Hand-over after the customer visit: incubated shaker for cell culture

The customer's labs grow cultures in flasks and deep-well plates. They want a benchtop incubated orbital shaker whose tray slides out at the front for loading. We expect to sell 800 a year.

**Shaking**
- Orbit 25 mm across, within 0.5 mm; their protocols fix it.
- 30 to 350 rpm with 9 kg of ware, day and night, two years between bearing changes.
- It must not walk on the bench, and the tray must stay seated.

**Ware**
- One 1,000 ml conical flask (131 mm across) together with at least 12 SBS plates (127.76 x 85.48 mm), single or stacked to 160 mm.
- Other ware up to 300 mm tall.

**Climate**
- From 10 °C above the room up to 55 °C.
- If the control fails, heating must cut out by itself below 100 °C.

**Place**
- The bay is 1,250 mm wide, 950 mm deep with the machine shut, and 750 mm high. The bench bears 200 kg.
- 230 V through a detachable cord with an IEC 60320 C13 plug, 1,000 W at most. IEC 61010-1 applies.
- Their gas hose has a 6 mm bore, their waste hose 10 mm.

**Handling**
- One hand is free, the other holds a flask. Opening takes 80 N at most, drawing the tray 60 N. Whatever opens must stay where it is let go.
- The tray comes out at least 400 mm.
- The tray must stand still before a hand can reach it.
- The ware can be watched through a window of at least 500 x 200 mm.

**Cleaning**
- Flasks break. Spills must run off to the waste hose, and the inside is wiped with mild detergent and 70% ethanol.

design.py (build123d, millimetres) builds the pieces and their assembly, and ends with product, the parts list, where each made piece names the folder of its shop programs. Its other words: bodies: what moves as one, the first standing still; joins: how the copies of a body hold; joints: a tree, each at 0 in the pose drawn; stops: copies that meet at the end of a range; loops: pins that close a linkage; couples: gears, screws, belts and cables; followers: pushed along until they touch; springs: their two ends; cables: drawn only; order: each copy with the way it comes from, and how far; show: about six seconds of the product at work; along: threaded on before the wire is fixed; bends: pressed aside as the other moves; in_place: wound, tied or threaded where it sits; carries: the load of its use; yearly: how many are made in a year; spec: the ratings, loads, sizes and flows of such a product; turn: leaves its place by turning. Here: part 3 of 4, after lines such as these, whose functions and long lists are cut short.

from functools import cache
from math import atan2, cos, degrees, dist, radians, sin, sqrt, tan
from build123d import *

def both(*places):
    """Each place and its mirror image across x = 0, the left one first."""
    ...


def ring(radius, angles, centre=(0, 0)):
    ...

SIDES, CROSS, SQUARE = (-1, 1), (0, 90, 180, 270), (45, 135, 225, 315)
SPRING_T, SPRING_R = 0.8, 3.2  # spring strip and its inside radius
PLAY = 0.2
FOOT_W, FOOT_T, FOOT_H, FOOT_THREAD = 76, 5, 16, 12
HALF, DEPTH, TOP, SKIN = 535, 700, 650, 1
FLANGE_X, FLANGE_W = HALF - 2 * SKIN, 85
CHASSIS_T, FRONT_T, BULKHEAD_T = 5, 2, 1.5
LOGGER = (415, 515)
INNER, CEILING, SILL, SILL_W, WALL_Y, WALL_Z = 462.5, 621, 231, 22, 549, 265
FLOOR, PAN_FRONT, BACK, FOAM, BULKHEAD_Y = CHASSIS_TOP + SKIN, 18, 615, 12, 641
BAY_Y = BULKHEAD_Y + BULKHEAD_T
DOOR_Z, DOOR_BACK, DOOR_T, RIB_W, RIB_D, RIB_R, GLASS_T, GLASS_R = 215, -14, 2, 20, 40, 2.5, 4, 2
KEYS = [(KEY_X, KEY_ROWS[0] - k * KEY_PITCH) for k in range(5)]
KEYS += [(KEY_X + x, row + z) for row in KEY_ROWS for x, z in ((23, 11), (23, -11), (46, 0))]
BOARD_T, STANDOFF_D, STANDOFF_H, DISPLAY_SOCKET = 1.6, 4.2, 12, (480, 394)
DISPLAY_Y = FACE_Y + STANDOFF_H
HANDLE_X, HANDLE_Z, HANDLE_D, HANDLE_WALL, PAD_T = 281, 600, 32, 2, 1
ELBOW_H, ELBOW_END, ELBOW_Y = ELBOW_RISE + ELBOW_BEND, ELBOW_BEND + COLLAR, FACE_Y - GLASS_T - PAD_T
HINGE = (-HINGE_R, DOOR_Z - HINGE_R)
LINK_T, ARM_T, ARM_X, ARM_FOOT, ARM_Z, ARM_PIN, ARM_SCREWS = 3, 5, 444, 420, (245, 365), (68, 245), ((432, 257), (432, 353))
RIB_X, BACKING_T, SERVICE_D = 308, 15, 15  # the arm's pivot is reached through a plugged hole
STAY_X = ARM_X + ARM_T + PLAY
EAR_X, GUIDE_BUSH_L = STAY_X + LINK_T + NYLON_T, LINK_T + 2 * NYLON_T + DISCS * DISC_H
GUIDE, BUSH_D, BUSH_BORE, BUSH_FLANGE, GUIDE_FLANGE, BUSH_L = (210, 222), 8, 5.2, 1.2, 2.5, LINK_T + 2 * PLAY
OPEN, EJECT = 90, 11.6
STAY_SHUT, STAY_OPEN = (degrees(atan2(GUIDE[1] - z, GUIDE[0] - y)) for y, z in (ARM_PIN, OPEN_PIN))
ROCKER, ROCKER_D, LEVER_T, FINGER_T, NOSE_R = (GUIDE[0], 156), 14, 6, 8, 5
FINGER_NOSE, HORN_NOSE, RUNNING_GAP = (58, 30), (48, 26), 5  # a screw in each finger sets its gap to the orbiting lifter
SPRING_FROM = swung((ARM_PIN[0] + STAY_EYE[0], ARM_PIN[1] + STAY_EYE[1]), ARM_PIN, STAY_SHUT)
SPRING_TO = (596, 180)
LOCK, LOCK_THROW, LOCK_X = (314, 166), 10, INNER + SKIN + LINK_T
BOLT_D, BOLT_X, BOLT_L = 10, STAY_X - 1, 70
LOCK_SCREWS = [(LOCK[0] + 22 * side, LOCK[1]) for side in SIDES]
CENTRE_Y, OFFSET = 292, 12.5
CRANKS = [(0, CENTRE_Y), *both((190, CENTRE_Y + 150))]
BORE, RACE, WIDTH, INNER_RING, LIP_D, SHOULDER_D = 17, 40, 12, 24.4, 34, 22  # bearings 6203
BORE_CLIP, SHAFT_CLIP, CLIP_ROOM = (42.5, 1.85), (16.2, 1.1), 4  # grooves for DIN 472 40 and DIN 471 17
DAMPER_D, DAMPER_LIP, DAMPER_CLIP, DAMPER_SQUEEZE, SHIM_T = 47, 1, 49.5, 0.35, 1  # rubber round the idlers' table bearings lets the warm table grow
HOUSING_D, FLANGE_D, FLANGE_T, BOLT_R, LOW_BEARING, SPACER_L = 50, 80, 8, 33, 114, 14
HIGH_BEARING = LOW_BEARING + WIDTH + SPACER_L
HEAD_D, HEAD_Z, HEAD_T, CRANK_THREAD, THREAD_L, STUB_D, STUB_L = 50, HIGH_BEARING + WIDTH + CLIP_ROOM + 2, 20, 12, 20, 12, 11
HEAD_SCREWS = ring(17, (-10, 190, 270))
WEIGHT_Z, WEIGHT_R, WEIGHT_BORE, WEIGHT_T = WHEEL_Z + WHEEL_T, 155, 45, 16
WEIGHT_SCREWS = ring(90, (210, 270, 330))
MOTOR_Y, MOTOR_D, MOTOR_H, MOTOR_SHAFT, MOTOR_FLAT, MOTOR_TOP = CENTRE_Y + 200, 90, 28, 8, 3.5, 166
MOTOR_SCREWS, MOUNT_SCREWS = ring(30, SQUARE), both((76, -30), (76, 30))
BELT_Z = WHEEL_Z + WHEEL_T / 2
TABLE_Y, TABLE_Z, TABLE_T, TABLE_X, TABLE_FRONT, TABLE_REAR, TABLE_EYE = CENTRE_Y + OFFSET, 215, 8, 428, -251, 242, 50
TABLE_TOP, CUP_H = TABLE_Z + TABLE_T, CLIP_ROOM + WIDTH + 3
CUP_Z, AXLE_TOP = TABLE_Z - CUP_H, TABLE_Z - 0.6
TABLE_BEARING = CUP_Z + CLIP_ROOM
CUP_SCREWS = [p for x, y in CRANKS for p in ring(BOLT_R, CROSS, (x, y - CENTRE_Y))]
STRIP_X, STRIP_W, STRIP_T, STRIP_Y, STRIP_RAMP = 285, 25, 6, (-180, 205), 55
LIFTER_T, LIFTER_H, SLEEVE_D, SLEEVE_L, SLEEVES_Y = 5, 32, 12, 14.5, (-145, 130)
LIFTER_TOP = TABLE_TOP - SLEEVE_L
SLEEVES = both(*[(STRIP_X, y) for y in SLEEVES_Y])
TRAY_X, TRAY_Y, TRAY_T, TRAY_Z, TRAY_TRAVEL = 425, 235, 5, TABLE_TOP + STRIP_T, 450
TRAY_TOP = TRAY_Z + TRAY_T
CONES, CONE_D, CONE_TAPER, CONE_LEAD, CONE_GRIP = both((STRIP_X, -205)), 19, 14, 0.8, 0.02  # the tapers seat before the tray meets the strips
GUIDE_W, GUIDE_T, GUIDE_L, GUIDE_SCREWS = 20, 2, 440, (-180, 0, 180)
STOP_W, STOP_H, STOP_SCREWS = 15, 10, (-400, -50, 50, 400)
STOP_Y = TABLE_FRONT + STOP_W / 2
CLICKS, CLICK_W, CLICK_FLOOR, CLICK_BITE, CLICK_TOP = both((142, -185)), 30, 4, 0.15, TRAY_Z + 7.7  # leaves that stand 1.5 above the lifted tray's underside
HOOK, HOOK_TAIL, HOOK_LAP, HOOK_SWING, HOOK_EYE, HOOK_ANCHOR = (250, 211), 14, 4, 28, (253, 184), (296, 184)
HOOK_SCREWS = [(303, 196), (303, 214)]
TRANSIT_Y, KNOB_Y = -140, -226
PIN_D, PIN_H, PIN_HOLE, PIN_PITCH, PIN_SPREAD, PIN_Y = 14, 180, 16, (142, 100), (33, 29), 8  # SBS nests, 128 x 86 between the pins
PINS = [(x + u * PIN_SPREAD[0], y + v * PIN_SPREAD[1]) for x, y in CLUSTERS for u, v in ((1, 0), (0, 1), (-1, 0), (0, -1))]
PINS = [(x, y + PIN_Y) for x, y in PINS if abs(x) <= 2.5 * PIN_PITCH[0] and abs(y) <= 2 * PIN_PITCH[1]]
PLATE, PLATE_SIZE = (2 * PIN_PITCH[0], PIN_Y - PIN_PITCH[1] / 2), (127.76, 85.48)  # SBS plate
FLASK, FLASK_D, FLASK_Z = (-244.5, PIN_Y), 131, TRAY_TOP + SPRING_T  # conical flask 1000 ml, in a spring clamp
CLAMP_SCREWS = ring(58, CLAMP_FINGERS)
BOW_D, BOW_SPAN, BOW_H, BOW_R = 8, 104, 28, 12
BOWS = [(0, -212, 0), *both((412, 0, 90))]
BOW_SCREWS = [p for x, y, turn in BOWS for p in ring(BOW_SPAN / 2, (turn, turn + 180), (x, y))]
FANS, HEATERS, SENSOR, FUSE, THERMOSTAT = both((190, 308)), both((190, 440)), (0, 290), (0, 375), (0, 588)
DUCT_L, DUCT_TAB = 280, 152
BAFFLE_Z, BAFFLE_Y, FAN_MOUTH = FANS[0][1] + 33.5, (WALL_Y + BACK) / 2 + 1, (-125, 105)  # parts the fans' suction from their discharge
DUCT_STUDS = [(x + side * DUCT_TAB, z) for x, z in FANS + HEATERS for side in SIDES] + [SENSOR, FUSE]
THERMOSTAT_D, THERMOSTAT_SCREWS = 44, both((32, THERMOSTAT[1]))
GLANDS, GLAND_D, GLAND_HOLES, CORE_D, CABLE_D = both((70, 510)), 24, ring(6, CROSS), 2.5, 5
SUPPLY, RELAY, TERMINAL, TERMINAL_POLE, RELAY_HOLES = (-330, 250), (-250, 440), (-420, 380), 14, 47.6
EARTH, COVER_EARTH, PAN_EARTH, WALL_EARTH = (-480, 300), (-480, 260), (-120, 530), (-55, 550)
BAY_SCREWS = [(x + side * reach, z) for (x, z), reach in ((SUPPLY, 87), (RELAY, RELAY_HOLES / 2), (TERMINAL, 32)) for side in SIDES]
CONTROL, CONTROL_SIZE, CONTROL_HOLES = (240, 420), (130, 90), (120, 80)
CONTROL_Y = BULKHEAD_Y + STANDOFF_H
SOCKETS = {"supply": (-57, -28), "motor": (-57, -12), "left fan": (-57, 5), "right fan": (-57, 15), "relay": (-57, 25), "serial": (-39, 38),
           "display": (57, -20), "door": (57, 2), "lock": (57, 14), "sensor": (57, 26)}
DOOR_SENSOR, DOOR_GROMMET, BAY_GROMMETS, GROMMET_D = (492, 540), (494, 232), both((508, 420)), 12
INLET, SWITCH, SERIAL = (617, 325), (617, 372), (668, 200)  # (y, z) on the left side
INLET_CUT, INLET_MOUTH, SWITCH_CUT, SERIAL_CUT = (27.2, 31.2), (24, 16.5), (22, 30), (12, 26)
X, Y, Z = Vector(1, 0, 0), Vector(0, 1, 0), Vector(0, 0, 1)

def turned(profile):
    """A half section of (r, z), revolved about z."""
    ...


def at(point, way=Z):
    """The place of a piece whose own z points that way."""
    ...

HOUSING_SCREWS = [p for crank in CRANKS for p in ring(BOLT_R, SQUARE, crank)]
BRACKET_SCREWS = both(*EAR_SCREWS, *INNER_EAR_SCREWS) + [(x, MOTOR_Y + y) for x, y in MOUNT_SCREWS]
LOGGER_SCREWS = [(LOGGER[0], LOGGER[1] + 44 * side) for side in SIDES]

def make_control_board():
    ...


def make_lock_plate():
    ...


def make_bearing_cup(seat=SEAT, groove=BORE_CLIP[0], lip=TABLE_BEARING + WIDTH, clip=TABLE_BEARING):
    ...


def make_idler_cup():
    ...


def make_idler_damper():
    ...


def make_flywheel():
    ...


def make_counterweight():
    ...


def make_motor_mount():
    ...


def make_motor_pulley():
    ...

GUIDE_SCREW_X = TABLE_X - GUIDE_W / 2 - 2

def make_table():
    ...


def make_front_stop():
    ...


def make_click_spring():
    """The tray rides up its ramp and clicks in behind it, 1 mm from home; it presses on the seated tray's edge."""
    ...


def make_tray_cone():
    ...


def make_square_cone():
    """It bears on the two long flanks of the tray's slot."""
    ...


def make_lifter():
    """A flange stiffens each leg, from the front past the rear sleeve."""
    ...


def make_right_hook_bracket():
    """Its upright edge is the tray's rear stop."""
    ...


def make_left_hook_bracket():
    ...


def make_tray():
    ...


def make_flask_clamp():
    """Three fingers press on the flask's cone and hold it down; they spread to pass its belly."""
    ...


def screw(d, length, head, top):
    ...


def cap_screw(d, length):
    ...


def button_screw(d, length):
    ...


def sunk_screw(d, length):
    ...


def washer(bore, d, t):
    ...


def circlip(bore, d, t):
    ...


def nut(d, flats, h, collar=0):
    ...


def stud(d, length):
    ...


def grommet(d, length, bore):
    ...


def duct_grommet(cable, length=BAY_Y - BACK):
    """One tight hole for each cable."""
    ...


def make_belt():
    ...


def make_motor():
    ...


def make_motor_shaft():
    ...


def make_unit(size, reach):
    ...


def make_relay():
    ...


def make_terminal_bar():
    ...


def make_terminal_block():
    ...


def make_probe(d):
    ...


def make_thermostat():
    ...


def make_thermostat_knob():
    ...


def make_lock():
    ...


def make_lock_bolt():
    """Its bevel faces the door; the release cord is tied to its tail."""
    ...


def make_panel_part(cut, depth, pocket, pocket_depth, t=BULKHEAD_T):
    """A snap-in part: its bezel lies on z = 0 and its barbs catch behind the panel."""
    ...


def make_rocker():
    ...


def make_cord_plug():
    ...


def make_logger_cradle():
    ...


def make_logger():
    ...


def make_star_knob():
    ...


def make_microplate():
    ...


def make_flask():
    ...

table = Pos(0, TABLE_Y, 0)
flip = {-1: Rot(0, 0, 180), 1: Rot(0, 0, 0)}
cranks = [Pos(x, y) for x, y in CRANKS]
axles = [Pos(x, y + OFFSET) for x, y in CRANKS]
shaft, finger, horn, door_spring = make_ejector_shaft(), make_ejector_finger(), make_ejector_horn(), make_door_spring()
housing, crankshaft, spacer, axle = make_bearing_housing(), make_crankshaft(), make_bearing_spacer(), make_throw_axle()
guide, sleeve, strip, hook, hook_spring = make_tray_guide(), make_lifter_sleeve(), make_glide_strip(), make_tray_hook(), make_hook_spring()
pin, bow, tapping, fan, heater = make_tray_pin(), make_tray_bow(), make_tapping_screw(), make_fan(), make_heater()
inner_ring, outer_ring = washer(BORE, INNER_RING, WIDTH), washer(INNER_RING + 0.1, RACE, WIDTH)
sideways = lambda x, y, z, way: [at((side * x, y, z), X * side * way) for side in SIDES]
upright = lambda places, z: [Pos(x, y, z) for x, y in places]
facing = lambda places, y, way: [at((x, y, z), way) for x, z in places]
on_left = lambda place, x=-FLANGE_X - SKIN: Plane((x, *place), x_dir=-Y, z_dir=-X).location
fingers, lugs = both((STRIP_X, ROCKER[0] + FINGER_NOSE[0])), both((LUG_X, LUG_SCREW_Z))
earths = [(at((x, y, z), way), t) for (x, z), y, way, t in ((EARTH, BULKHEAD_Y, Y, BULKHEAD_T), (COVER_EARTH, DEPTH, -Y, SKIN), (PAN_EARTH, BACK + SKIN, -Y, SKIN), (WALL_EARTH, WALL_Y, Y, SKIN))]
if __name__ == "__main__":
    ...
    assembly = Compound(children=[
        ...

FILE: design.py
        *[place * nut(5, 8, 2.5) for place in upright(fingers, ROCKER[1] + FINGER_NOSE[1] + NOSE_R)],  # Ejector nut
        *[place * button_screw(5, 12) for place in upright(fingers, LIFTER_TOP - LIFTER_T - RUNNING_GAP - 2.75)],  # Ejector screw
        *[Pos(side * (EAR_X - PLAY - LEVER_T / 2), *ROCKER) * horn for side in SIDES],  # Ejector horn
        *[place * cap_screw(5, 12) for place in upright(BRACKET_SCREWS[:4], FLOOR + ARM_T) + upright(BRACKET_SCREWS[4:], FLOOR + LINK_T)],  # Bracket screw
        *[place * housing for place in cranks],  # Bearing housing
        *[place * cap_screw(5, 16) for place in upright(HOUSING_SCREWS, FLOOR + FLANGE_T)],  # Housing screw
        *[place * crankshaft for place in cranks],  # Crankshaft
        *[place * Pos(0, 0, z) * inner_ring for place in cranks for z in (LOW_BEARING, HIGH_BEARING)],  # Crank bearing inner
        *[place * Pos(0, 0, z) * outer_ring for place in cranks for z in (LOW_BEARING, HIGH_BEARING)],  # Crank bearing outer
        *[place * Pos(0, 0, LOW_BEARING + WIDTH) * spacer for place in cranks],  # Bearing spacer
        *[place * Pos(0, 0, LOW_BEARING - 2.5) * washer(13, 24, 2.5) for place in cranks],  # Crank washer
        *[at((x, y, LOW_BEARING - 2.5), -Z) * nut(CRANK_THREAD, 18, 10.8, 3.6) for x, y in CRANKS],  # Crank nut
        *[place * axle for place in axles],  # Throw axle
        *[place * Pos(0, 0, TABLE_BEARING) * inner_ring for place in axles],  # Table bearing inner
        *[place * Pos(0, 0, TABLE_BEARING) * outer_ring for place in axles],  # Table bearing outer
        axles[0] * make_bearing_cup(),  # Bearing cup
        *[place * make_idler_cup() for place in axles[1:]],  # Idler cup
        *[place * Pos(0, 0, TABLE_BEARING) * make_idler_damper() for place in axles[1:]],  # Idler damper
        *[place * Pos(0, 0, TABLE_BEARING - SHIM_T) * washer(37, DAMPER_D - 0.1, SHIM_T) for place in axles[1:]],  # Idler shim
        *[place * Pos(0, 0, LOW_BEARING - 1.8) * circlip(35, BORE_CLIP[0], 1.75) for place in cranks],  # Housing circlip
        axles[0] * Pos(0, 0, TABLE_BEARING - 1.8) * circlip(35, BORE_CLIP[0], 1.75),  # Cup circlip
        *[place * Pos(0, 0, TABLE_BEARING - SHIM_T - 1.8) * circlip(41, DAMPER_CLIP, 1.75) for place in axles[1:]],  # Idler circlip
        *[place * Pos(0, 0, TABLE_BEARING + WIDTH + 0.05) * circlip(SHAFT_CLIP[0], 21, 1) for place in axles],  # Axle circlip
        cranks[0] * make_flywheel(),  # Flywheel
        *[cranks[0] * place * cap_screw(5, 16) for place in upright(HEAD_SCREWS, WEIGHT_Z)],  # Flywheel screw
        cranks[0] * make_counterweight(),  # Counterweight
        *[cranks[0] * place * cap_screw(6, 30) for place in upright(WEIGHT_SCREWS, WEIGHT_Z + WEIGHT_T)],  # Weight screw
        Pos(0, MOTOR_Y) * make_motor_mount(),  # Motor mount
        Pos(0, MOTOR_Y) * make_motor(),  # Motor
        Pos(0, MOTOR_Y) * make_motor_shaft(),  # Motor shaft
        *[Pos(0, MOTOR_Y) * place * button_screw(4, 8) for place in upright(MOTOR_SCREWS, MOTOR_TOP + LINK_T)],  # Motor screw
        Pos(0, MOTOR_Y, BELT_Z) * make_motor_pulley(),  # Motor pulley
        at((0, MOTOR_Y + MOTOR_FLAT + 8, BELT_Z), Y) * screw(4, 8, [(2, 0)], 0),  # Set screw
        Pos(0, CENTRE_Y, BELT_Z) * make_belt(),  # Belt
        table * make_table(),  # Table
        *[table * place * sunk_screw(5, 16) for place in upright(CUP_SCREWS, TABLE_TOP)],  # Cup screw
        *[table * Pos(0, 0, TABLE_TOP) * flip[side] * guide for side in SIDES],  # Tray guide
        *[table * place * button_screw(4, 8) for place in upright(both(*[(GUIDE_SCREW_X, y) for y in GUIDE_SCREWS]), TABLE_TOP + GUIDE_T)],  # Guide screw
        table * Pos(0, STOP_Y, TABLE_TOP) * make_front_stop(),  # Front stop
        *[table * Pos(x, STOP_Y, TABLE_TOP + STOP_H) * sunk_screw(4, 16) for x in STOP_SCREWS],  # Stop screw
        *[table * Pos(x, 0) * make_click_spring() for x, y in CLICKS],  # Click spring
        *[table * place * button_screw(4, 8) for place in upright(CLICKS, TABLE_TOP + SPRING_T)],  # Click screw
        table * Pos(*CONES[0], TABLE_TOP) * make_tray_cone(),  # Tray cone
        table * Pos(*CONES[1], TABLE_TOP) * make_square_cone(),  # Square cone
        *[table * place * sunk_screw(5, 16) for place in upright(CONES, TRAY_TOP)],  # Cone screw
        table * make_lifter(),  # Lifter
        *[table * place * sleeve for place in upright(SLEEVES, LIFTER_TOP)],  # Lifter sleeve
        *[table * Pos(side * STRIP_X, 0, TABLE_TOP) * strip for side in SIDES],  # Glide strip
        *[table * place * sunk_screw(5, 25) for place in upright(SLEEVES, TRAY_Z - 0.5)],  # Strip screw
        table * make_left_hook_bracket(),  # Left hook bracket
        table * make_right_hook_bracket(),  # Right hook bracket
        *[table * place * sunk_screw(5, 16) for place in upright(both(*HOOK_SCREWS), TABLE_TOP)],  # Hook bracket screw
        *[table * at((x, y, TABLE_Z - LINK_T), -Z) * nut(5, 8, 4.7) for x, y in both(*HOOK_SCREWS)],  # Hook bracket nut
        *[table * Pos(side * STRIP_X, 0) * hook for side in SIDES],  # Tray hook
        *[table * at((side * STRIP_X, *HOOK_EYE), Y) * hook_spring for side in SIDES],  # Hook spring
        table * make_tray(),  # Tray
        *[table * place * pin for place in upright(PINS, TRAY_TOP)],  # Tray pin
        *[table * at((x, y, TRAY_Z), -Z) * sunk_screw(5, 16) for x, y in PINS],  # Pin screw
        *[table * Pos(x, y, TRAY_TOP) * Rot(0, 0, turn) * bow for x, y, turn in BOWS],  # Tray bow
        *[table * at((x, y, TRAY_Z), -Z) * sunk_screw(4, 12) for x, y in BOW_SCREWS],  # Bow screw
        table * Pos(0, KNOB_Y, TRAY_Z + 30) * make_star_knob(),  # Star knob
        table * Pos(0, KNOB_Y, TRAY_TOP) * nut(6, 10, 3),  # Knob lock nut
        table * Pos(*FLASK, TRAY_TOP) * make_flask_clamp(),  # Flask clamp
        *[table * Pos(*FLASK) * place * button_screw(4, 5) for place in upright(CLAMP_SCREWS, FLASK_Z)],  # Clamp screw
        table * Pos(*FLASK, FLASK_Z) * make_flask(),  # Flask
        table * Pos(*PLATE, TRAY_TOP) * make_microplate(),  # Microplate
        *[place * fan for place in facing(FANS, BACK, -Y)],  # Fan
        *[place * heater for place in facing(HEATERS, BACK, -Y)],  # Heater
        facing([SENSOR], BACK, -Y)[0] * make_probe(6),  # Temperature sensor
        facing([FUSE], BACK, -Y)[0] * make_probe(10),  # Thermal fuse
        *[place * stud(4, 12) for place in facing(DUCT_STUDS, BACK + SKIN, -Y)],  # Duct stud
        *[place * nut(4, 7, 3.2, 1.8) for place in facing(DUCT_STUDS, BACK - 2, -Y)],  # Duct nut
        facing([THERMOSTAT], WALL_Y + SKIN, -Y)[0] * make_thermostat(),  # Thermostat
        facing([THERMOSTAT], WALL_Y + SKIN, -Y)[0] * make_thermostat_knob(),  # Thermostat knob
        *[place * button_screw(4, 6) for place in facing(THERMOSTAT_SCREWS, WALL_Y, -Y)],  # Thermostat screw
        facing(GLANDS, BAY_Y, -Y)[0] * duct_grommet(CORE_D),  # Heater grommet
        facing(GLANDS, BAY_Y, -Y)[1] * duct_grommet(CABLE_D),  # Cable grommet
        Pos(0, BAFFLE_Y, BAFFLE_Z) * duct_grommet(CABLE_D, SKIN),  # Baffle grommet
        *[place * grommet(GROMMET_D, 2, 9) for place in facing([DOOR_GROMMET], DOOR_BACK, -Y) + facing([DOOR_GROMMET], 0, Y) + facing(BAY_GROMMETS, BAY_Y, -Y)],  # Grommet
        *[place * grommet(SERVICE_D, SKIN, 0) for place in sideways(INNER + SKIN, *ARM_PIN, -1) + [at((FLANGE_X + SKIN, *LOCK), -X)]],  # Service plug
        make_lock_plate(),  # Lock plate
        at((LOCK_X, *LOCK), X) * make_lock(),  # Door lock
        at((BOLT_X, *LOCK), X) * make_lock_bolt(),  # Lock bolt
        *[at((INNER, y, z), -X) * button_screw(4, 10) for y, z in LOCK_SCREWS],  # Lock screw
        facing([DOOR_SENSOR], 0, -Y)[0] * turned([(0, -35), (6, -35), (6, 0), (8.5, 0), (8.5, 4), (6, 4), (6, -DOOR_BACK - 1), (0, -DOOR_BACK - 1)]),  # Door switch
        facing([DOOR_SENSOR], FRONT_T, Y)[0] * nut(12, 17, 4),  # Switch nut
        facing([SUPPLY], BAY_Y, Y)[0] * make_unit((159, 97, 30), 87),  # Power supply
        facing([RELAY], BAY_Y, Y)[0] * make_relay(),  # Heater relay
        facing([TERMINAL], BAY_Y, Y)[0] * make_terminal_block(),  # Terminal block
        *[facing([TERMINAL], BAY_Y, Y)[0] * Pos(side * TERMINAL_POLE, 0) * make_terminal_bar() for side in SIDES],  # Terminal bar
        *[place * tapping for place in facing(BAY_SCREWS, BAY_Y + 2, Y)],  # Bay screw
        *[place * stud(4, 12) for place, t in earths],  # Earth stud
        *[place * Pos(0, 0, t) * washer(4.3, 8, 0.5) for place, t in earths],  # Earth washer
        *[place * Pos(0, 0, t + 0.5) * nut(4, 7, 3.2) for place, t in earths],  # Earth nut
        facing([CONTROL], CONTROL_Y, Y)[0] * make_control_board(),  # Control board
        on_left(INLET, -FLANGE_X) * make_panel_part(INLET_CUT, 28, INLET_MOUTH, 17),  # Mains inlet
        on_left(INLET, -FLANGE_X) * make_cord_plug(),  # Cord plug
        on_left(SWITCH, -FLANGE_X) * make_panel_part(SWITCH_CUT, 24, (16, 26), 10),  # Main switch
        on_left(SWITCH, -FLANGE_X) * make_rocker(),  # Switch rocker
        on_left(SERIAL) * make_panel_part(SERIAL_CUT, 14, (8, 17), 6, SKIN),  # Serial port
        on_left(LOGGER) * make_logger_cradle(),  # Logger cradle
        on_left(LOGGER) * make_logger(),  # Logger
        *[at((-HALF - 4, y, z), -X) * tapping for y, z in LOGGER_SCREWS],  # Logger screw
    ])


def of(name, *numbers):
    return [f"{name}-{k}" for k in numbers or [1]]


def run(name, last, first=1):
    return of(name, *range(first, last + 1))


def pair(*names):
    return [copy for name in names for copy in run(name, 2)]


def one(*names):
    return [f"{name}-1" for name in names]


def joined(how, these, those):
    """Copy to copy, or each of these to a single one."""
    return [[a, b, how] for a, b in zip(these, those * len(these))]


def put(copies, *path):
    return {"put": copies, "path": [tuple(move) for move in path]} if path else {"put": copies}


def put_sides(name, way, *further, first=1):
    """A left and a right copy, each from its own side."""
    return [put(of(name, first + k), X * side * way, *further) for k, side in enumerate(SIDES)]


def group(name, *steps):
    return {"group": name, "steps": list(steps)}


def made(material, finish, *names, **more):
    return {name: {"folder": name.lower().replace(" ", "_"), "material": material, "finish": finish, **more} for name in names}


def bought(sold_as, *names, **more):
    return {name: {"bought": sold_as, **more} for name in names}


def thread(male, d, pitch, start, end):
    return {"male": male, "d": d, "pitch": pitch, "from": start, "to": end}


def tapped(places, low, high):
    return [thread(False, 4, 0.7, (x, y, high), (x, y, low)) for x, y in places]


def hinge(name, on, moves, point, axis, **more):
    return {"name": name, "type": "hinge", "on": on, "moves": moves, "at": point, "axis": axis, **more}


def slide(name, on, moves, point, axis, travel, **more):
    return {"name": name, "type": "slide", "on": on, "moves": moves, "at": point, "axis": axis, "range": [0, travel], **more}


def lead(d, colour, *points, bodies=()):
    """A cable through the points; those past the named bodies lie on the frame."""
    ways = [(Vector(b) - Vector(a)).normalized() for a, b in zip(points[:1] + points, points[1:] + points[-1:])]
    on = list(bodies) + ["frame"] * len(points)
    return {"d": d, "finish": f"{colour} silicone rubber" if d == CORE_D else f"{colour} rubber", "through": [[body, p, tuple(way)] for body, p, way in zip(on, points, ways)]}


def in_bay(place, dx=0, dz=0, y=BAY_Y + 14):
    return place[0] + dx, y, place[1] + dz


def in_duct(place, dx=0, dz=0):
    return in_bay(place, dx, dz, BACK - 16)


def inward(gland, hole):
    """From the bay into the air duct."""
    return [in_bay(GLANDS[gland], *GLAND_HOLES[hole], y) for y in (BAY_Y + 16, BAY_Y + 4, BACK - 4, BACK - 14)]


def downward(hole):
    """Through the baffle, to the fans' suction side."""
    x, y = GLAND_HOLES[hole]
    return [(x, BAFFLE_Y + y, BAFFLE_Z + z) for z in (16, 5, -5, -14)]


def forward(grommet, dx, dz):
    """From the bay into the room behind a side panel."""
    return [in_bay(BAY_GROMMETS[grommet], dx, dz, y) for y in (BAY_Y + 16, BAY_Y + 4, BULKHEAD_Y - 4, BULKHEAD_Y - 14)]


def plug(socket):
    return [in_bay(CONTROL, *SOCKETS[socket], y) for y in (CONTROL_Y + BOARD_T, CONTROL_Y + 28)]

def mains_core(colour, side):
    """Inlet to switch, switch to terminal block, terminal block to power supply."""
    x, y = WALL_X + 28, INLET[0] + 7 * side
    return [lead(CORE_D, colour, (x, y, INLET[1]), (x + 9, y, INLET[1] + 8), (x + 9, y, SWITCH[1] - 14), (x - 4, y, SWITCH[1] - 8)),
            lead(CORE_D, colour, in_bay(TERMINAL, 12 * side, 15), in_bay(TERMINAL, 12 * side, 40), *forward(0, 1.4 * side, -1), (x + 7, y, SWITCH[1] + 18), (x - 4, y, SWITCH[1] + 8)),
            lead(CORE_D, colour, in_bay(TERMINAL, 12 * side, -15), in_bay(TERMINAL, 30 + 12 * side, -50), in_bay(SUPPLY, 12 * side - 50, 48.5))]


def act(name, joint, grip, point, by, curve, source="worked"):
    return {"act": name, "joint": joint, "from": curve[0][0], "to": curve[-1][0], "grip": grip, "at": point, "hold": "Chassis-1", "by": by, "curve": curve, "source": source}


BEIGE, BLACK, STEEL, SATIN = "#dcb983 paint", "black paint", "stainless steel", "anodised aluminium"
UP, DOWN, FRONT, REAR = Z * 60, Z * -50, Y * -60, Y * 80
OUT = (Z * 140, Y * -700)  # over the sill and out through the door opening
NAMED = dict(zip(SIDES, ("left", "right")))
CRANK_BODIES = ("rotor", "left idler", "right idler")
SPRING_X = STAY_X + LINK_T / 2
WALL_X, GRIP = -FLANGE_X, (0, ELBOW_Y - ELBOW_H, HANDLE_Z)
BOW_GRIP, GLIDES = (0, TABLE_Y + BOWS[0][1], TRAY_TOP + BOW_H), [["Tray-1", other] for other in pair("Glide strip", "Click spring")]
DRAWN = {"lock": LOCK_THROW, "door": OPEN, "tray": TRAY_TRAVEL}
DOOR_DRAG = pair("Door spring", "Catch magnet", "Hook spring") + [list(rubbing) for rubbing in zip(run("Friction washer", 4), pair("Stay") * 2)]

product = {
    "name": "Incubated orbital shaker with sliding tray",
    "yearly": 800,
    "pieces": {
        **made("mild steel S235", BLACK, "Side tube", "Cross tube", "Bearer", "Leg", "Short leg", "Foot plate", "Leg nut", "Fascia", "Stacking lug"),
        **made("mild steel S235", BEIGE, "Chassis"),
        **made("mild steel S235", "nickel", "Counterweight"),
        **made("mild steel S235", "zinc steel", "Rafter"),
        **made("steel DC01", BEIGE, "Front frame", "Top cover", "Left panel", "Right panel", "Corner post", "Rear cover"),
        **made("aluminium 5052-H32", "aluminium", "Bulkhead"),
        **made("stainless steel 304", STEEL, "Pan", "Liner", "Spigot", "Gas barb", "Wall bracket", "Wall cleat", "Baffle", "Rear wall", "Port cover", "Left door arm", "Right door arm",
               "Stay", "Stay bracket", "Ejector bracket", "Ejector shaft", "Ejector finger", "Ejector horn", "Spring anchor", "Lock plate", "Motor mount",
               "Tray hook", "Left hook bracket", "Right hook bracket", "Tray bow"),
        **made("stainless spring steel 301", STEEL, "Door spring", "Hook spring"),
        **made("stainless spring steel 301", STEEL, "Click spring", "Flask clamp", flexible=True),
        **made("stainless steel 303", STEEL, "Crankshaft", "Throw axle", "Bearing spacer", "Bearing cup", "Tray cone", "Square cone"),
        **made("aluminium 5052-H32", BEIGE, "Door shell", "Window reveal"),
        **made("aluminium 5052-H32", "#0c0d0e paint", "Door face"),
        **made("aluminium 6063-T6", BEIGE, "Door rib", "Door backing"),
        **made("aluminium 6063-T6", "#4a4d52 paint", "Handle tube"),
        **made("aluminium 6063-T6", SATIN, "Tray guide", "Front stop"),
        **made("aluminium 6063-T6", "light grey paint", "Glide strip"),
        **made("aluminium 5052-H32", SATIN, "Lifter"),
        **made("aluminium 6061-T6", SATIN, "Table", "Tray", "Tray pin", "Bearing housing", "Idler cup", "Flywheel", "Motor pulley"),
        **made("phosphor bronze", "bronze", "Pivot bush", "Guide bush"),
        **made("acetal (POM)", "white plastic", "Glide rail", "Lifter sleeve"),
        **made("PA6-GF30", "#4a4d52 plastic", "Handle elbow"),
        **made("ABS", "#fa5514 plastic", "Handle cap"),
        **made("rubber EPDM", "black rubber", "Handle pad", "Idler damper"),
        **made("silicone", "grey rubber", "Long gasket", "Short gasket"),
        **made("foam", "grey foam", "Left insulation", "Right insulation", "Top insulation", "Floor insulation", "Drive insulation", "Door insulation", "Jamb insulation"),
        **made("felt", "white felt", "Back insulation"),  # needled glass fibre behind the heaters
        **made("soda-lime glass", "#080c0c tinted glass", "Front glass"),  # both panes are toughened after edging
        **made("soda-lime glass", "#2c4038 tinted glass", "Inner pane"),
        **made("FR4", "#30343c plastic", "Display board"),
        **made("FR4", "green plastic", "Control board"),
        **bought("TAPPING 4.2x9.5", "Side screw", "Top screw", "Wall screw", "Bay screw", "Logger screw", finish=STEEL),
        **bought("ISO7380 M3x6", "Board screw"),
        **bought("ISO7380 M4x5", "Clamp screw", finish=STEEL),
        **bought("ISO7380 M4x6", "Bulkhead screw", "Thermostat screw", "Liner screw", finish=STEEL),
        **bought("ISO7380 M4x8", "Motor screw", "Guide screw", "Hinge screw", "Click screw", finish=STEEL),
        **bought("ISO7380 M4x10", "Lock screw", finish=STEEL),
        **bought("ISO7380 M5x10", "Pivot screw", "Lug screw", finish=STEEL),
        **bought("ISO7380 M5x12", "Ejector screw", finish=STEEL),
        **bought("ISO7380 M5x16", "Arm screw", finish=STEEL),
        **bought("ISO7380 M6x12", "Fascia screw", finish=STEEL),
        **bought("ISO4762 M5x12", "Bracket screw", finish=STEEL),
        **bought("ISO4762 M5x16", "Housing screw", "Flywheel screw", finish=STEEL),
        **bought("ISO4762 M5x45", "Rail stop", finish=STEEL),
        **bought("ISO4762 M6x16", "Handle bolt"),
        **bought("ISO4762 M6x30", "Weight screw", finish=STEEL),
        **bought("ISO4762 M5x8", "Frame bolt"),
        **bought("ISO10642 M4x12", "Bow screw", finish=STEEL),
        **bought("ISO10642 M4x16", "Stop screw", finish=STEEL),
        **bought("ISO10642 M5x16", "Cup screw", "Cone screw", "Pin screw", "Hook bracket screw", "Stay screw", finish=STEEL),
        **bought("ISO10642 M5x25", "Strip screw", finish=STEEL),
        **bought("ISO10642 M5x45", "Rail screw", finish=STEEL),
        **bought("ISO4026 M4x8", "Set screw", finish=STEEL),
        **bought("ISO4032 M4", "Magnet nut", "Earth nut", finish=STEEL),
        **bought("ISO10511 M4", "Duct nut", finish=STEEL),
        **bought("DIN1587 M5", "Face nut", finish=STEEL),
        **bought("ISO4032 M5", "Hook bracket nut", finish=STEEL),
        **bought("ISO4035 M5", "Pivot nut", "Ejector nut", finish=STEEL),
        **bought("ISO4035 M6", "Knob lock nut", finish=STEEL),
        **bought("ISO4035 M12", "Foot lock nut", finish="blackened steel"),
        **bought("ISO7040 M12", "Crank nut"),
        **bought("ISO7089 M5", "Frame washer", "Lug washer", "Face washer", finish=STEEL),
        **bought("toothed lock washer DIN 6797 4.3", "Earth washer", finish=STEEL, material="stainless spring steel 301"),
        **bought("nylon washer 8.4 x 20 x 1.6", "Friction washer", finish="white plastic", material="PA6"),
        **bought("disc spring DIN 2093 C 16, 16 x 8.2 x 0.4", "Disc spring", finish=STEEL, material="stainless spring steel 301"),
        **bought("ORING 10x1.5", "Cap ring"),
        **bought("weld nut DIN 929 M4", "Hinge nut", finish=BEIGE, material="mild steel S235", threads=[thread(False, 4, 0.7, (0, 0, 0), (0, 0, 3.5))]),
        **bought("weld nut DIN 929 M6", "Fascia nut", finish=BLACK, material="mild steel S235", threads=[thread(False, 6, 1, (0, 0, 0), (0, 0, 5))]),
        **bought("circlip DIN 472 40", "Housing circlip", "Cup circlip", finish=STEEL, material="stainless spring steel 301", flexible=True),
        **bought("shim ring DIN 988 37 x 47 x 1", "Idler shim", finish=STEEL, material="stainless steel 304"),
        **bought("circlip DIN 472 47", "Idler circlip", finish=STEEL, material="stainless spring steel 301", flexible=True),
        **bought("circlip DIN 471 17", "Axle circlip", finish=STEEL, material="stainless spring steel 301", flexible=True),
        **bought("ISO7089 M12", "Crank washer"),
        **bought("CLINCH M4", "Liner nut", finish=STEEL),
        **bought("CLINCH M5", "Lug nut"),
        **bought("CLINCH M6", "Handle nut"),
        **bought("STANDOFF M3x12", "Standoff", finish="blackened steel"),
        **bought("STUD M4x12", "Earth stud", "Duct stud", finish=STEEL),
        **bought("STUD M5x50", "Face stud", finish=STEEL),
        **bought("RIVET 4x3.5", "Hinge rivet"),
        **bought("BEARING 6203", "Crank bearing inner", "Crank bearing outer", "Table bearing inner", "Table bearing outer"),  # sealed, 2RS
        **bought("levelling foot M12 x 76", "Levelling foot", finish="#35353a paint", material="steel", grams=300, threads=[thread(True, 12, 1.75, (0, 0, FOOT_H), (0, 0, 60))]),
        **bought("piano hinge 900 x 60 x 1.5", "Hinge frame leaf", "Hinge door leaf", finish=STEEL, material="stainless steel 304"),
        **bought("pot magnet 12 x 14, 35 N, with M4 stud", "Catch magnet", finish="nickel", grams=13, threads=[thread(True, 4, 0.7, (0, 0, 0), (0, 0, -8))]),
        **bought("push-on tube cap 12", "Drain cap", finish="black rubber", material="silicone"),
        **bought("push-on port cap 7", "Gas port cap", finish="#f0d818 rubber", material="silicone"),
        **bought("sealing grommet 24, four holes 2.5", "Heater grommet", finish="black rubber", material="silicone"),
        **bought("sealing grommet 24, four holes 5", "Cable grommet", finish="black rubber", material="silicone"),
        **bought("sealing grommet 24 for 1 mm sheet, four holes 5", "Baffle grommet", finish="black rubber", material="silicone"),
        **bought("blind grommet 15", "Service plug", finish="grey rubber", material="silicone"),
        **bought("cable grommet 12", "Grommet", finish="black rubber", material="rubber EPDM"),
        **bought("endless flat belt 880 x 10 x 2", "Belt", finish="black rubber", material="rubber CR"),
        **bought("sealed brushless motor 24 V 90 W, 3100 rpm, with driver and brake input", "Motor", finish="dark grey paint", grams=600, threads=tapped(MOTOR_SCREWS, MOTOR_TOP - 8, MOTOR_TOP)),
        **bought("sealed brushless motor 24 V 90 W, 3100 rpm, with driver and brake input", "Motor shaft", finish=STEEL),
        **bought("cross-flow fan 24 V 12 W, 180 m3/h", "Fan", finish="aluminium", grams=650),
        **bought("finned heater 230 V 375 W with 80 C thermostat", "Heater", finish=STEEL, grams=400),
        **bought("Pt100 temperature sensor", "Temperature sensor", finish=STEEL, grams=20),
        **bought("thermal fuse 84 C 250 V 10 A in a sleeve", "Thermal fuse", finish="white plastic", grams=15),
        **bought("capillary thermostat 30 to 75 C, 250 V 16 A", "Thermostat", finish="zinc steel", grams=90, threads=tapped(both((THERMOSTAT_SCREWS[1][0], 0)), -4, 0)),
        **bought("capillary thermostat 30 to 75 C, 250 V 16 A", "Thermostat knob", finish="black plastic", grams=15),
        **bought("solenoid latch 24 V 5 W, sprung shut, with release tail", "Door lock", finish="zinc steel", grams=200, threads=tapped(both((LOCK_SCREWS[1][0] - LOCK[0], 0)), 0, 8)),
        **bought("solenoid latch 24 V 5 W, sprung shut, with release tail", "Lock bolt", finish=STEEL, grams=30),
        **bought("inductive proximity switch M12, 24 V", "Door switch", finish="nickel", grams=25, threads=[thread(True, 12, 1, (0, 0, 0), (0, 0, -35))]),
        **bought("lock nut M12 x 1", "Switch nut", finish="nickel", threads=[thread(False, 12, 1, (0, 0, 0), (0, 0, 4))]),
        **bought("enclosed power supply 230 V to 24 V, 150 W", "Power supply", finish="aluminium", grams=480),
        **bought("solid-state relay 230 V 10 A, covered", "Heater relay", finish="black plastic", grams=100),
        **bought("covered terminal block, 2 pole, 250 V 16 A", "Terminal block", finish="grey plastic", grams=20),
        **bought("covered terminal block, 2 pole, 250 V 16 A", "Terminal bar", finish="brass", material="brass C360", grams=15),
        **bought("snap-in mains inlet IEC 60320 C14 with 6.3 A fuse", "Mains inlet", finish="black plastic", grams=25),
        **bought("mains cord plug IEC 60320 C13", "Cord plug", finish="black plastic", grams=30),
        **bought("snap-in rocker switch, 2 pole, 250 V 10 A", "Main switch", "Switch rocker", finish="black plastic", grams=8),
        **bought("snap-in serial socket, 9 pin", "Serial port", finish="grey plastic", grams=10),  # a D-sub socket in a snap-in holder
        **bought("4-digit LED display 50 x 19, red", "LED readout", finish="#e03020 plastic", grams=7),
        **bought("conductive foam touch pad 15 x 12", "Touch pad", finish="#8c8f94 plastic", material="foam"),
        **bought("star knob M6 x 30", "Star knob", finish="#d8281c plastic", grams=20, threads=[thread(True, 6, 1, (0, 0, 0), (0, 0, -30))]),
        **bought("wireless temperature logger in its cradle", "Logger cradle", finish="#26262a plastic", grams=50),
        **bought("wireless temperature logger in its cradle", "Logger", finish="#c4c6c8 plastic", grams=70),
        **bought("conical flask 1000 ml", "Flask", finish="clear", material="borosilicate glass 3.3", grams=300, prop=True),
        **bought("deep-well plate, SBS, 24 wells", "Microplate", finish="white plastic", material="PP medical", grams=100, prop=True),
    },
    "bodies": {
        "frame": one("Chassis"),
        "door": one("Door shell", "Door face", "Front glass", "Inner pane", "Hinge door leaf", "Handle tube", "Display board", "Left door arm", "Right door arm", "Grommet")
        + run("Door backing", 4) + pair("Door rib", "Window reveal", "Glide rail", "Handle pad", "Handle elbow", "Handle cap", "Cap ring", "Handle bolt", "Handle nut", "Catch magnet",
               "Magnet nut", "LED readout", "Pivot bush", "Pivot screw", "Rail stop", "Door insulation", "Jamb insulation")
        + run("Face stud", 4) + run("Face washer", 4) + run("Face nut", 4)
        + run("Hinge rivet", 6) + run("Rail screw", 6) + run("Standoff", 4) + run("Board screw", 4) + run("Touch pad", len(KEYS)) + run("Arm screw", 4),
        **{f"{name} stay": of("Stay", k) for k, name in enumerate(NAMED.values(), 1)},
        **{f"{name} ejector": [f"Ejector {part}-{k}" for part in ("shaft", "finger", "horn", "screw", "nut")] for k, name in enumerate(NAMED.values(), 1)},
        **{f"{name} hook": of("Tray hook", k) for k, name in enumerate(NAMED.values(), 1)},
        **{body: [f"{name}-{k}" for name in ("Crankshaft", "Bearing spacer", "Crank washer", "Crank nut", "Throw axle", "Table bearing inner", "Axle circlip")]
           + of("Crank bearing inner", 2 * k - 1, 2 * k) + (one("Flywheel", "Counterweight") + run("Flywheel screw", 3) + run("Weight screw", 3)) * (k == 1)
           for k, body in enumerate(CRANK_BODIES, 1)},
        "motor shaft": one("Motor shaft", "Motor pulley", "Set screw"),
        "table": one("Table", "Front stop", "Left hook bracket", "Right hook bracket", "Tray cone", "Square cone", "Bearing cup", "Cup circlip")
        + pair("Tray guide", "Cone screw", "Hook spring", "Pivot nut", "Click spring", "Click screw", "Idler cup", "Idler damper", "Idler shim", "Idler circlip")
        + run("Table bearing outer", 3) + run("Cup screw", 12) + run("Guide screw", 6) + run("Stop screw", 4)
        + run("Hook bracket screw", 4) + run("Hook bracket nut", 4) + of("Pivot bush", 3, 4) + of("Pivot screw", 3, 4),
        "lifter": one("Lifter") + pair("Glide strip") + run("Lifter sleeve", 4) + run("Strip screw", 4),
        "tray": one("Tray", "Star knob", "Knob lock nut", "Flask clamp") + run("Clamp screw", 3) + run("Tray pin", len(PINS)) + run("Pin screw", len(PINS)) + run("Tray bow", 3) + run("Bow screw", 6),
        "flask": one("Flask"),
        "plate": one("Microplate"),
        "bolt": one("Lock bolt"),
        "rocker": one("Switch rocker"),
        "knob": one("Thermostat knob"),
    },
    "joins": [
        # Screws on the drive, table, tray and pivots go in with threadlocker, those through the pan with sealant
        # MIG welds
        *joined("weld", pair("Cross tube"), of("Side tube", 1)), *joined("weld", pair("Cross tube"), of("Side tube", 2)),
        *joined("weld", pair("Bearer"), of("Cross tube", 1)), *joined("weld", pair("Bearer"), of("Cross tube", 2)),
        *joined("weld", one("Short leg") + run("Leg", 3), pair("Side tube")), *joined("weld", run("Foot plate", 3), run("Leg", 3)),
        ["Leg nut-1", "Short leg-1", "weld"], ["Front frame-1", "Chassis-1", "weld"],
        # Weld nuts
        *joined("weld", pair("Fascia nut"), one("Cross tube")), *joined("weld", run("Hinge nut", 7), one("Front frame")),
        # TIG welds; a jig holds the ejector levers at their angle
        *joined("weld", one("Liner", "Baffle") + pair("Spring anchor", "Wall bracket", "Wall cleat"), one("Pan")),
        *joined("weld", pair("Spigot") + one("Lock plate"), one("Liner")), ["Gas barb-1", "Spigot-2", "weld"],
        *joined("weld", pair("Door rib", "Window reveal") + run("Door backing", 4), one("Door shell")),
        *joined("weld", pair("Ejector finger", "Ejector horn"), pair("Ejector shaft")),
        # Elastic adhesive
        *joined("glue", one("Left insulation", "Right insulation", "Top insulation"), one("Liner")), ["Back insulation-1", "Pan-1", "glue"],
        *joined("glue", pair("Long gasket", "Short gasket") + one("Liner", "Pan"), one("Front frame")), ["Front glass-1", "Door face-1", "glue"],
        *joined("glue", one("Inner pane") + pair("Door insulation", "Jamb insulation"), one("Door shell")), *joined("glue", pair("Handle elbow"), one("Handle tube")),
        *joined("glue", run("Rafter", 3) + one("Front frame", "Bulkhead"), one("Top cover")), *joined("glue", pair("Floor insulation") + one("Drive insulation"), one("Chassis")),
        # Conductive adhesive and solder
        *joined("glue", run("Touch pad", len(KEYS)), one("Display board")), *joined("solder", pair("LED readout"), one("Display board")),
        # Pressed, clinched and clipped
        *joined("press", pair("Cap ring"), pair("Handle elbow")), *joined("press", pair("Handle cap"), pair("Cap ring")),
        *joined("press", one("Heater grommet", "Cable grommet") + run("Duct stud", len(DUCT_STUDS)) + of("Earth stud", 3), one("Pan")),
        ["Earth stud-4", "Rear wall-1", "press"], ["Baffle grommet-1", "Baffle-1", "press"], *joined("press", run("Liner nut", 4), one("Liner")),
        *joined("snap", run("Housing circlip", 3), run("Bearing housing", 3)), *joined("snap", one("Cup circlip") + pair("Idler circlip"), one("Bearing cup") + pair("Idler cup")),
        *joined("snap", run("Axle circlip", 3), run("Throw axle", 3)),
        *joined("press", pair("Handle nut") + run("Standoff", 4) + run("Face stud", 4), one("Door face")),
        *joined("press", run("Standoff", 8, 5) + one("Earth stud"), one("Bulkhead")), *joined("press", of("Earth stud", 2) + pair("Lug nut"), one("Rear cover")),
        *joined("press", run("Throw axle", 3), run("Crankshaft", 3)), *joined("press", run("Table bearing inner", 3), run("Throw axle", 3)),
        *joined("press", run("Table bearing outer", 3), one("Bearing cup") + pair("Idler damper")), *joined("press", pair("Idler damper"), pair("Idler cup")),
        *joined("press", run("Crank bearing outer", 6), of("Bearing housing", 1, 1, 2, 2, 3, 3)),
        *joined("press", run("Crank bearing inner", 6), of("Crankshaft", 1, 1, 2, 2, 3, 3)),
        *joined("press", one("Drain cap", "Gas port cap"), one("Spigot", "Gas barb")),
        ["Cord plug-1", "Mains inlet-1", "press"],  # a detachable cord, held by its contacts
        *joined("snap", one("Mains inlet", "Main switch"), one("Bulkhead")), ["Serial port-1", "Rear cover-1", "snap"],
    ],
    "joints": [
        slide("lock", "frame", "bolt", (INNER, *LOCK), (1, 0, 0), LOCK_THROW, holds_by=["Lock bolt-1", "Door lock-1"]),
        # Magnets hold the door shut. As it leaves them its switch brakes the motor, and the lock stops it half way until the table stands
        hinge("door", "frame", "door", (0, *HINGE), (1, 0, 0), range=[0, OPEN], after={"lock": LOCK_THROW}, holds_by=["Catch magnet-1", "Front frame-1"]),
        *[hinge(f"{name} stay", "door", f"{name} stay", (side * SPRING_X, *ARM_PIN), (1, 0, 0)) for side, name in NAMED.items()],
        *[hinge(f"{name} ejector", "frame", f"{name} ejector", (side * STRIP_X, *ROCKER), (1, 0, 0), range=[0, EJECT + 0.2]) for side, name in NAMED.items()],
        hinge("motor", "frame", "motor shaft", (0, MOTOR_Y, BELT_Z), (0, 0, 1)),
        *[hinge(body, "frame", body, (x, y, HIGH_BEARING), (0, 0, 1)) for body, (x, y) in zip(CRANK_BODIES, CRANKS)],
        hinge("table", "rotor", "table", (0, TABLE_Y, CUP_Z), (0, 0, 1)),
        slide("lift", "table", "lifter", (0, TABLE_Y, TABLE_Z), (0, 0, 1), TABLE_Z - LIFTER_TOP),
        *[hinge(f"{name} hook", "table", f"{name} hook", (side * STRIP_X, TABLE_Y + HOOK[0], HOOK[1]), (-1, 0, 0), range=[0, HOOK_SWING]) for side, name in NAMED.items()],
        slide("tray", "lifter", "tray", (0, TABLE_Y, TRAY_Z), (0, -1, 0), TRAY_TRAVEL, after={"lock": LOCK_THROW, "door": OPEN}, comes_out=True, lifts_off=True),
        slide("flask", "tray", "flask", (FLASK[0], TABLE_Y + FLASK[1], FLASK_Z), (0, 0, 1), PIN_H + 10, comes_out=True, holds_by=["Flask clamp-1", "Flask-1"], after=DRAWN),
        slide("plate", "tray", "plate", (PLATE[0], TABLE_Y + PLATE[1], TRAY_TOP), (0, 0, 1), PIN_H + 10, comes_out=True, lifts_off=True, after=DRAWN),
        hinge("main switch", "frame", "rocker", (WALL_X - 3, *SWITCH), (0, -1, 0), range=[0, 18], holds_by=["Switch rocker-1", "Main switch-1"]),
        hinge("thermostat", "frame", "knob", (0, WALL_Y, THERMOSTAT[1]), (0, 1, 0), range=[0, 270], holds_by=["Thermostat knob-1", "Thermostat-1"]),
    ],
    "stops": [
        {"joint": "door", "at": 0, "between": ["Catch magnet-1", "Front frame-1"]},
        {"joint": "door", "at": OPEN, "between": ["Stay-1", "Guide bush-1"]},
        {"joint": "lift", "at": 0, "between": ["Glide strip-1", "Table-1"]},
        {"joint": "tray", "at": 0, "between": ["Tray-1", "Left hook bracket-1"]},
        {"joint": "tray", "at": TRAY_TRAVEL, "between": ["Tray-1", "Rail stop-1"]},
    ],
    "loops": [
        *[{"between": [f"{name} stay", "frame"], "type": "slot", "at": (side * SPRING_X, *GUIDE), "axis": (1, 0, 0), "along": (0, *ring(1, [STAY_SHUT])[0])}
          for side, name in NAMED.items()],
        *[{"between": ["table", body], "at": (x, y + OFFSET, CUP_Z), "axis": (0, 0, 1)} for body, (x, y) in zip(CRANK_BODIES[1:], CRANKS[1:])],
    ],
    "couples": [{"follows": "rotor", "drive": "motor", "between": ["Flywheel-1", "Motor pulley-1"], "belt": "Belt-1"}],
    "followers": [
        *[{"joint": f"{name} ejector", "between": [f"Ejector horn-{k}", f"Stay-{k}"], "toward": -1} for k, name in enumerate(NAMED.values(), 1)],
        {"joint": "lift", "between": ["Lifter-1", "Ejector screw-1"], "toward": -1},
        *[{"joint": f"{name} hook", "between": [f"Tray hook-{k}", "Lifter-1"], "toward": -1} for k, name in enumerate(NAMED.values(), 1)],
    ],
    "bends": [[gasket, "Door shell-1"] for gasket in pair("Long gasket", "Short gasket")] + [[leaf, "Tray-1"] for leaf in pair("Click spring")] + [["Flask clamp-1", "Flask-1"]],
    "springs": [
        *[{"copy": f"Door spring-{k}", "from": [f"{name} stay", (side * SPRING_X, *SPRING_FROM)], "to": ["frame", (side * SPRING_X, *SPRING_TO)]}
          for k, (side, name) in enumerate(NAMED.items(), 1)],
        *[{"copy": f"Hook spring-{k}", "from": [f"{name} hook", (side * STRIP_X, TABLE_Y + HOOK_EYE[0], HOOK_EYE[1])],
           "to": ["table", (side * STRIP_X, TABLE_Y + HOOK_ANCHOR[0], HOOK_ANCHOR[1])]} for k, (side, name) in enumerate(NAMED.items(), 1)],
    ],
    "cables": [
        lead(7, "black", (WALL_X - 48, *INLET), (-612, INLET[0], 300), (-630, 630, 200), (-590, 740, 50), (-540, 900, 4), (-640, 980, 4)),
        *mains_core("brown", -1), *mains_core("blue", 1),
        lead(CORE_D, "green", in_bay(EARTH, y=BAY_Y + 6), in_bay(EARTH, -15, 60), *forward(0, 0, 1.6), (WALL_X + 42, INLET[0], SWITCH[1]), (WALL_X + 40, INLET[0], INLET[1]), (WALL_X + 28, INLET[0], INLET[1] - 6)),
        lead(CORE_D, "green", in_bay(EARTH, y=BAY_Y + 6), in_bay(EARTH, 40, 16), in_bay(SUPPLY, -74, 48.5)),
        lead(CORE_D, "green", in_bay(EARTH, y=BAY_Y + 6), in_bay(EARTH, -12, -15, BAY_Y + 30), in_bay(COVER_EARTH, y=DEPTH - 7)),
        lead(CORE_D, "green", in_bay(EARTH, y=BAY_Y + 6), in_bay(TERMINAL, 70, -30), in_bay(RELAY, 120, -10), *inward(0, 3), in_bay(PAN_EARTH, 20, -15, BACK - 20), in_bay(PAN_EARTH, y=BACK - 5)),
        *[lead(CORE_D, "green", in_bay(PAN_EARTH, y=BACK - 5), in_bay(heater, -125 * side, 40, BACK - 30), in_bay(heater, -132 * side, 10, BACK - 30)) for side, heater in zip(SIDES, HEATERS)],
        lead(CORE_D, "green", in_bay(PAN_EARTH, y=BACK - 5), in_bay(PAN_EARTH, 30, 40, BAFFLE_Y), in_bay(WALL_EARTH, y=WALL_Y + 6)),
        # Heater loop: relay, thermostat and thermal fuse lie in the live core
        lead(CORE_D, "brown", in_bay(TERMINAL, -16, 15), in_bay(TERMINAL, 20, 90), in_bay(RELAY, -40, 50), in_bay(RELAY, -15, 22.5)),
        lead(CORE_D, "brown", in_bay(RELAY, 15, 22.5), in_bay(RELAY, 50, 60), *inward(0, 1), in_duct(THERMOSTAT, -30, -25), in_bay(THERMOSTAT, -10, 0, WALL_Y + 37)),
        lead(CORE_D, "brown", in_bay(THERMOSTAT, 10, 0, WALL_Y + 37), in_duct(THERMOSTAT, 10, -40), in_duct(FUSE, 0, 17)),
        *[lead(CORE_D, "brown", in_duct(FUSE, 5 * side, 12), in_duct(FUSE, 22 * side, 85), in_duct(heater, -132 * side, 10)) for side, heater in zip(SIDES, HEATERS)],
        *[lead(CORE_D, "blue", in_bay(TERMINAL, 16, 15), in_bay(RELAY, -60, 75 + 3 * side), *inward(0, 1 - side), in_duct(heater, 125 * side, 55), in_duct(heater, 132 * side, 10))
          for side, heater in zip(SIDES, HEATERS)],
        # Low voltage, in sheathed cables of two to eight cores
        lead(5, "red", *plug("supply"), in_bay(SUPPLY, 120, 90), in_bay(SUPPLY, 55, 48.5)),
        lead(4, "grey", *plug("relay"), in_bay(RELAY, 50, -45), in_bay(RELAY, 0, -22.5)),
        lead(4, "grey", *plug("serial"), in_bay(SUPPLY, 200, -70, BAY_Y + 40), (WALL_X + 50, SERIAL[0], 180), (WALL_X + 13, *SERIAL)),
        lead(CABLE_D, "black", *plug("motor"), *inward(1, 3), in_bay(FUSE, 16, 90, 560), in_bay(FUSE, 14, 10, 562), *downward(3), (14, 562, 300), (10, 575, FLOOR + 40), (0, MOTOR_Y + MOTOR_D / 2, MOTOR_TOP - MOTOR_H / 2)),
        lead(CABLE_D, "black", *plug("left fan"), *inward(1, 2), in_bay(FUSE, -12, 100, BAFFLE_Y), in_bay(FUSE, -14, 10, BAFFLE_Y), *downward(2), in_bay(FANS[0], DUCT_L / 2, 10, BAFFLE_Y)),
        lead(CABLE_D, "black", *plug("right fan"), *inward(1, 0), in_bay(FUSE, 20, 100, BAFFLE_Y), in_bay(FUSE, 14, 10, BAFFLE_Y), *downward(0),
             in_bay(FANS[1], -160, -45, BAFFLE_Y), in_bay(FANS[1], 105, -50, BAFFLE_Y), in_bay(FANS[1], 122, -33, BAFFLE_Y)),
        lead(CABLE_D, "white", *plug("sensor"), in_bay(CONTROL, -40, 80, BAY_Y + 40), *inward(1, 1), in_bay(FUSE, 14, 100, 592), in_bay(FUSE, 12, 10, 592), *downward(1), in_duct(SENSOR, 0, 15)),
        lead(4, "black", *plug("lock"), *forward(1, -2, -1.2), (505, LOCK[0] + 70, LOCK[1] + 10), (505, LOCK[0] + 16, LOCK[1])),
        lead(4, "black", *plug("door"), *forward(1, 0, 2.3), (505, 120, DOOR_SENSOR[1]), in_bay(DOOR_SENSOR, y=35)),
        lead(4, "grey", in_bay(DISPLAY_SOCKET, y=DISPLAY_Y + BOARD_T), in_bay(DISPLAY_SOCKET, 0, -12, -28), in_bay(DOOR_GROMMET, -25, 60, -36), in_bay(DOOR_GROMMET, 0, 10, -34),
             in_bay(DOOR_GROMMET, y=-20), in_bay(DOOR_GROMMET, y=8), (510, 60, 180), (510, 130, 300), *forward(1, 2, -1.2)[::-1], *plug("display")[::-1], bodies=["door"] * 5),
        # Release cord: with the power off, prise the plug out of the right panel and pull it
        {**lead(1.5, "red", (BOLT_X + BOLT_L, *LOCK), (524, LOCK[0] + 4, LOCK[1] + 30), (FLANGE_X - 2, *LOCK), bodies=["bolt"]), "finish": "red nylon"},
    ],
    "order": [
        put(pair("Cross tube")), *[put(of("Fascia nut", k), Y * 2, X * side * 40) for k, side in enumerate(SIDES, 1)], put(pair("Bearer"), DOWN),
        put(of("Side tube", 1), X * -60), put(of("Side tube", 2), X * 60),
        put(one("Short leg") + run("Leg", 3), DOWN), put(one("Leg nut") + run("Foot plate", 3), DOWN),
        put(one("Foot lock nut"), DOWN), put(one("Levelling foot"), Z * -70), put(one("Fascia"), FRONT), put(pair("Fascia screw"), FRONT),
        group("shell", put(one("Chassis")), put(one("Front frame"), Y * -120), put(run("Hinge nut", 7), Y * 120)),
        put(["@shell"], UP), put(run("Frame washer", 8), DOWN), put(run("Frame bolt", 8), Z * -60), put(pair("Floor insulation") + one("Drive insulation"), DOWN),
        group("chamber", put(one("Pan")), put(run("Duct stud", len(DUCT_STUDS)) + of("Earth stud", 3), REAR), put(pair("Spring anchor", "Wall bracket", "Wall cleat") + one("Baffle"), Y * -80),
              put(one("Liner"), Z * 520), put(pair("Spigot") + of("Liner nut", 1, 3), X * -80), put(one("Gas barb"), X * -30), put(one("Lock plate") + of("Liner nut", 2, 4), X * 60),
              put(one("Baffle grommet"), UP), put(of("Earth washer", 3), FRONT), put(of("Earth nut", 3), FRONT),
              put(one("Left insulation"), X * -100), put(one("Right insulation"), X * 60), put(one("Back insulation"), REAR), put(one("Top insulation"), UP)),
        put(["@chamber"], Y * 720),
        group("bulkhead", put(one("Bulkhead")), put(run("Standoff", 8, 5) + one("Earth stud"), FRONT), put(one("Earth washer"), REAR),
              put(one("Earth nut", "Control board", "Power supply", "Heater relay", "Terminal block") + pair("Terminal bar"), REAR),
              put(run("Board screw", 8, 5) + run("Bay screw", 6), REAR), put(one("Mains inlet"), X * -60), put(one("Main switch", "Switch rocker"), X * -60)),
        put(["@bulkhead"], Y * 160), put(run("Bulkhead screw", 4), Z * 20, REAR), put(one("Heater grommet", "Cable grommet") + of("Grommet", 3, 4), REAR),
        *[step for k in (1, 2, 3) for step in (
            group(f"crank {k}", put(of("Bearing housing", k)), put(of("Crank bearing inner", 2 * k) + of("Crank bearing outer", 2 * k), DOWN), put(of("Bearing spacer", k), DOWN),
                  put(of("Crank bearing inner", 2 * k - 1) + of("Crank bearing outer", 2 * k - 1), DOWN), put(of("Housing circlip", k), DOWN),
                  group(f"shaft {k}", put(of("Crankshaft", k)), put(of("Throw axle", k), UP)), put([f"@shaft {k}"], Z * 70),  # pressed in against the inner rings
                  put(of("Crank washer", k), DOWN), put(of("Crank nut", k), DOWN)),
            put([f"@crank {k}"], *OUT))],
        # A gauge sets the three housings to the table's pattern before they are tightened
        put(run("Housing screw", 12), *OUT), put(one("Flywheel"), *OUT), put(run("Flywheel screw", 3) + one("Counterweight"), *OUT), put(run("Weight screw", 3), *OUT),
        group("motor", put(one("Motor mount")), put(one("Motor", "Motor shaft"), Z * -70), put(run("Motor screw", 4) + one("Motor pulley"), UP), put(one("Set screw"), REAR)),
        put(["@motor"], *OUT), {"put": one("Belt"), "in_place": "wound"},
        group("cup", put(one("Bearing cup")), put(one("Table bearing inner", "Table bearing outer"), DOWN), put(one("Cup circlip"), DOWN)), put(["@cup"], *OUT),
        *[step for k in (1, 2) for step in (
            group(f"idler cup {k}", put(of("Idler cup", k)), put(of("Idler damper", k), DOWN), put(of("Table bearing inner", k + 1) + of("Table bearing outer", k + 1), DOWN),
                  put(of("Idler shim", k), DOWN), put(of("Idler circlip", k), DOWN)),
            put([f"@idler cup {k}"], *OUT))],
        put(run("Axle circlip", 3), *OUT),
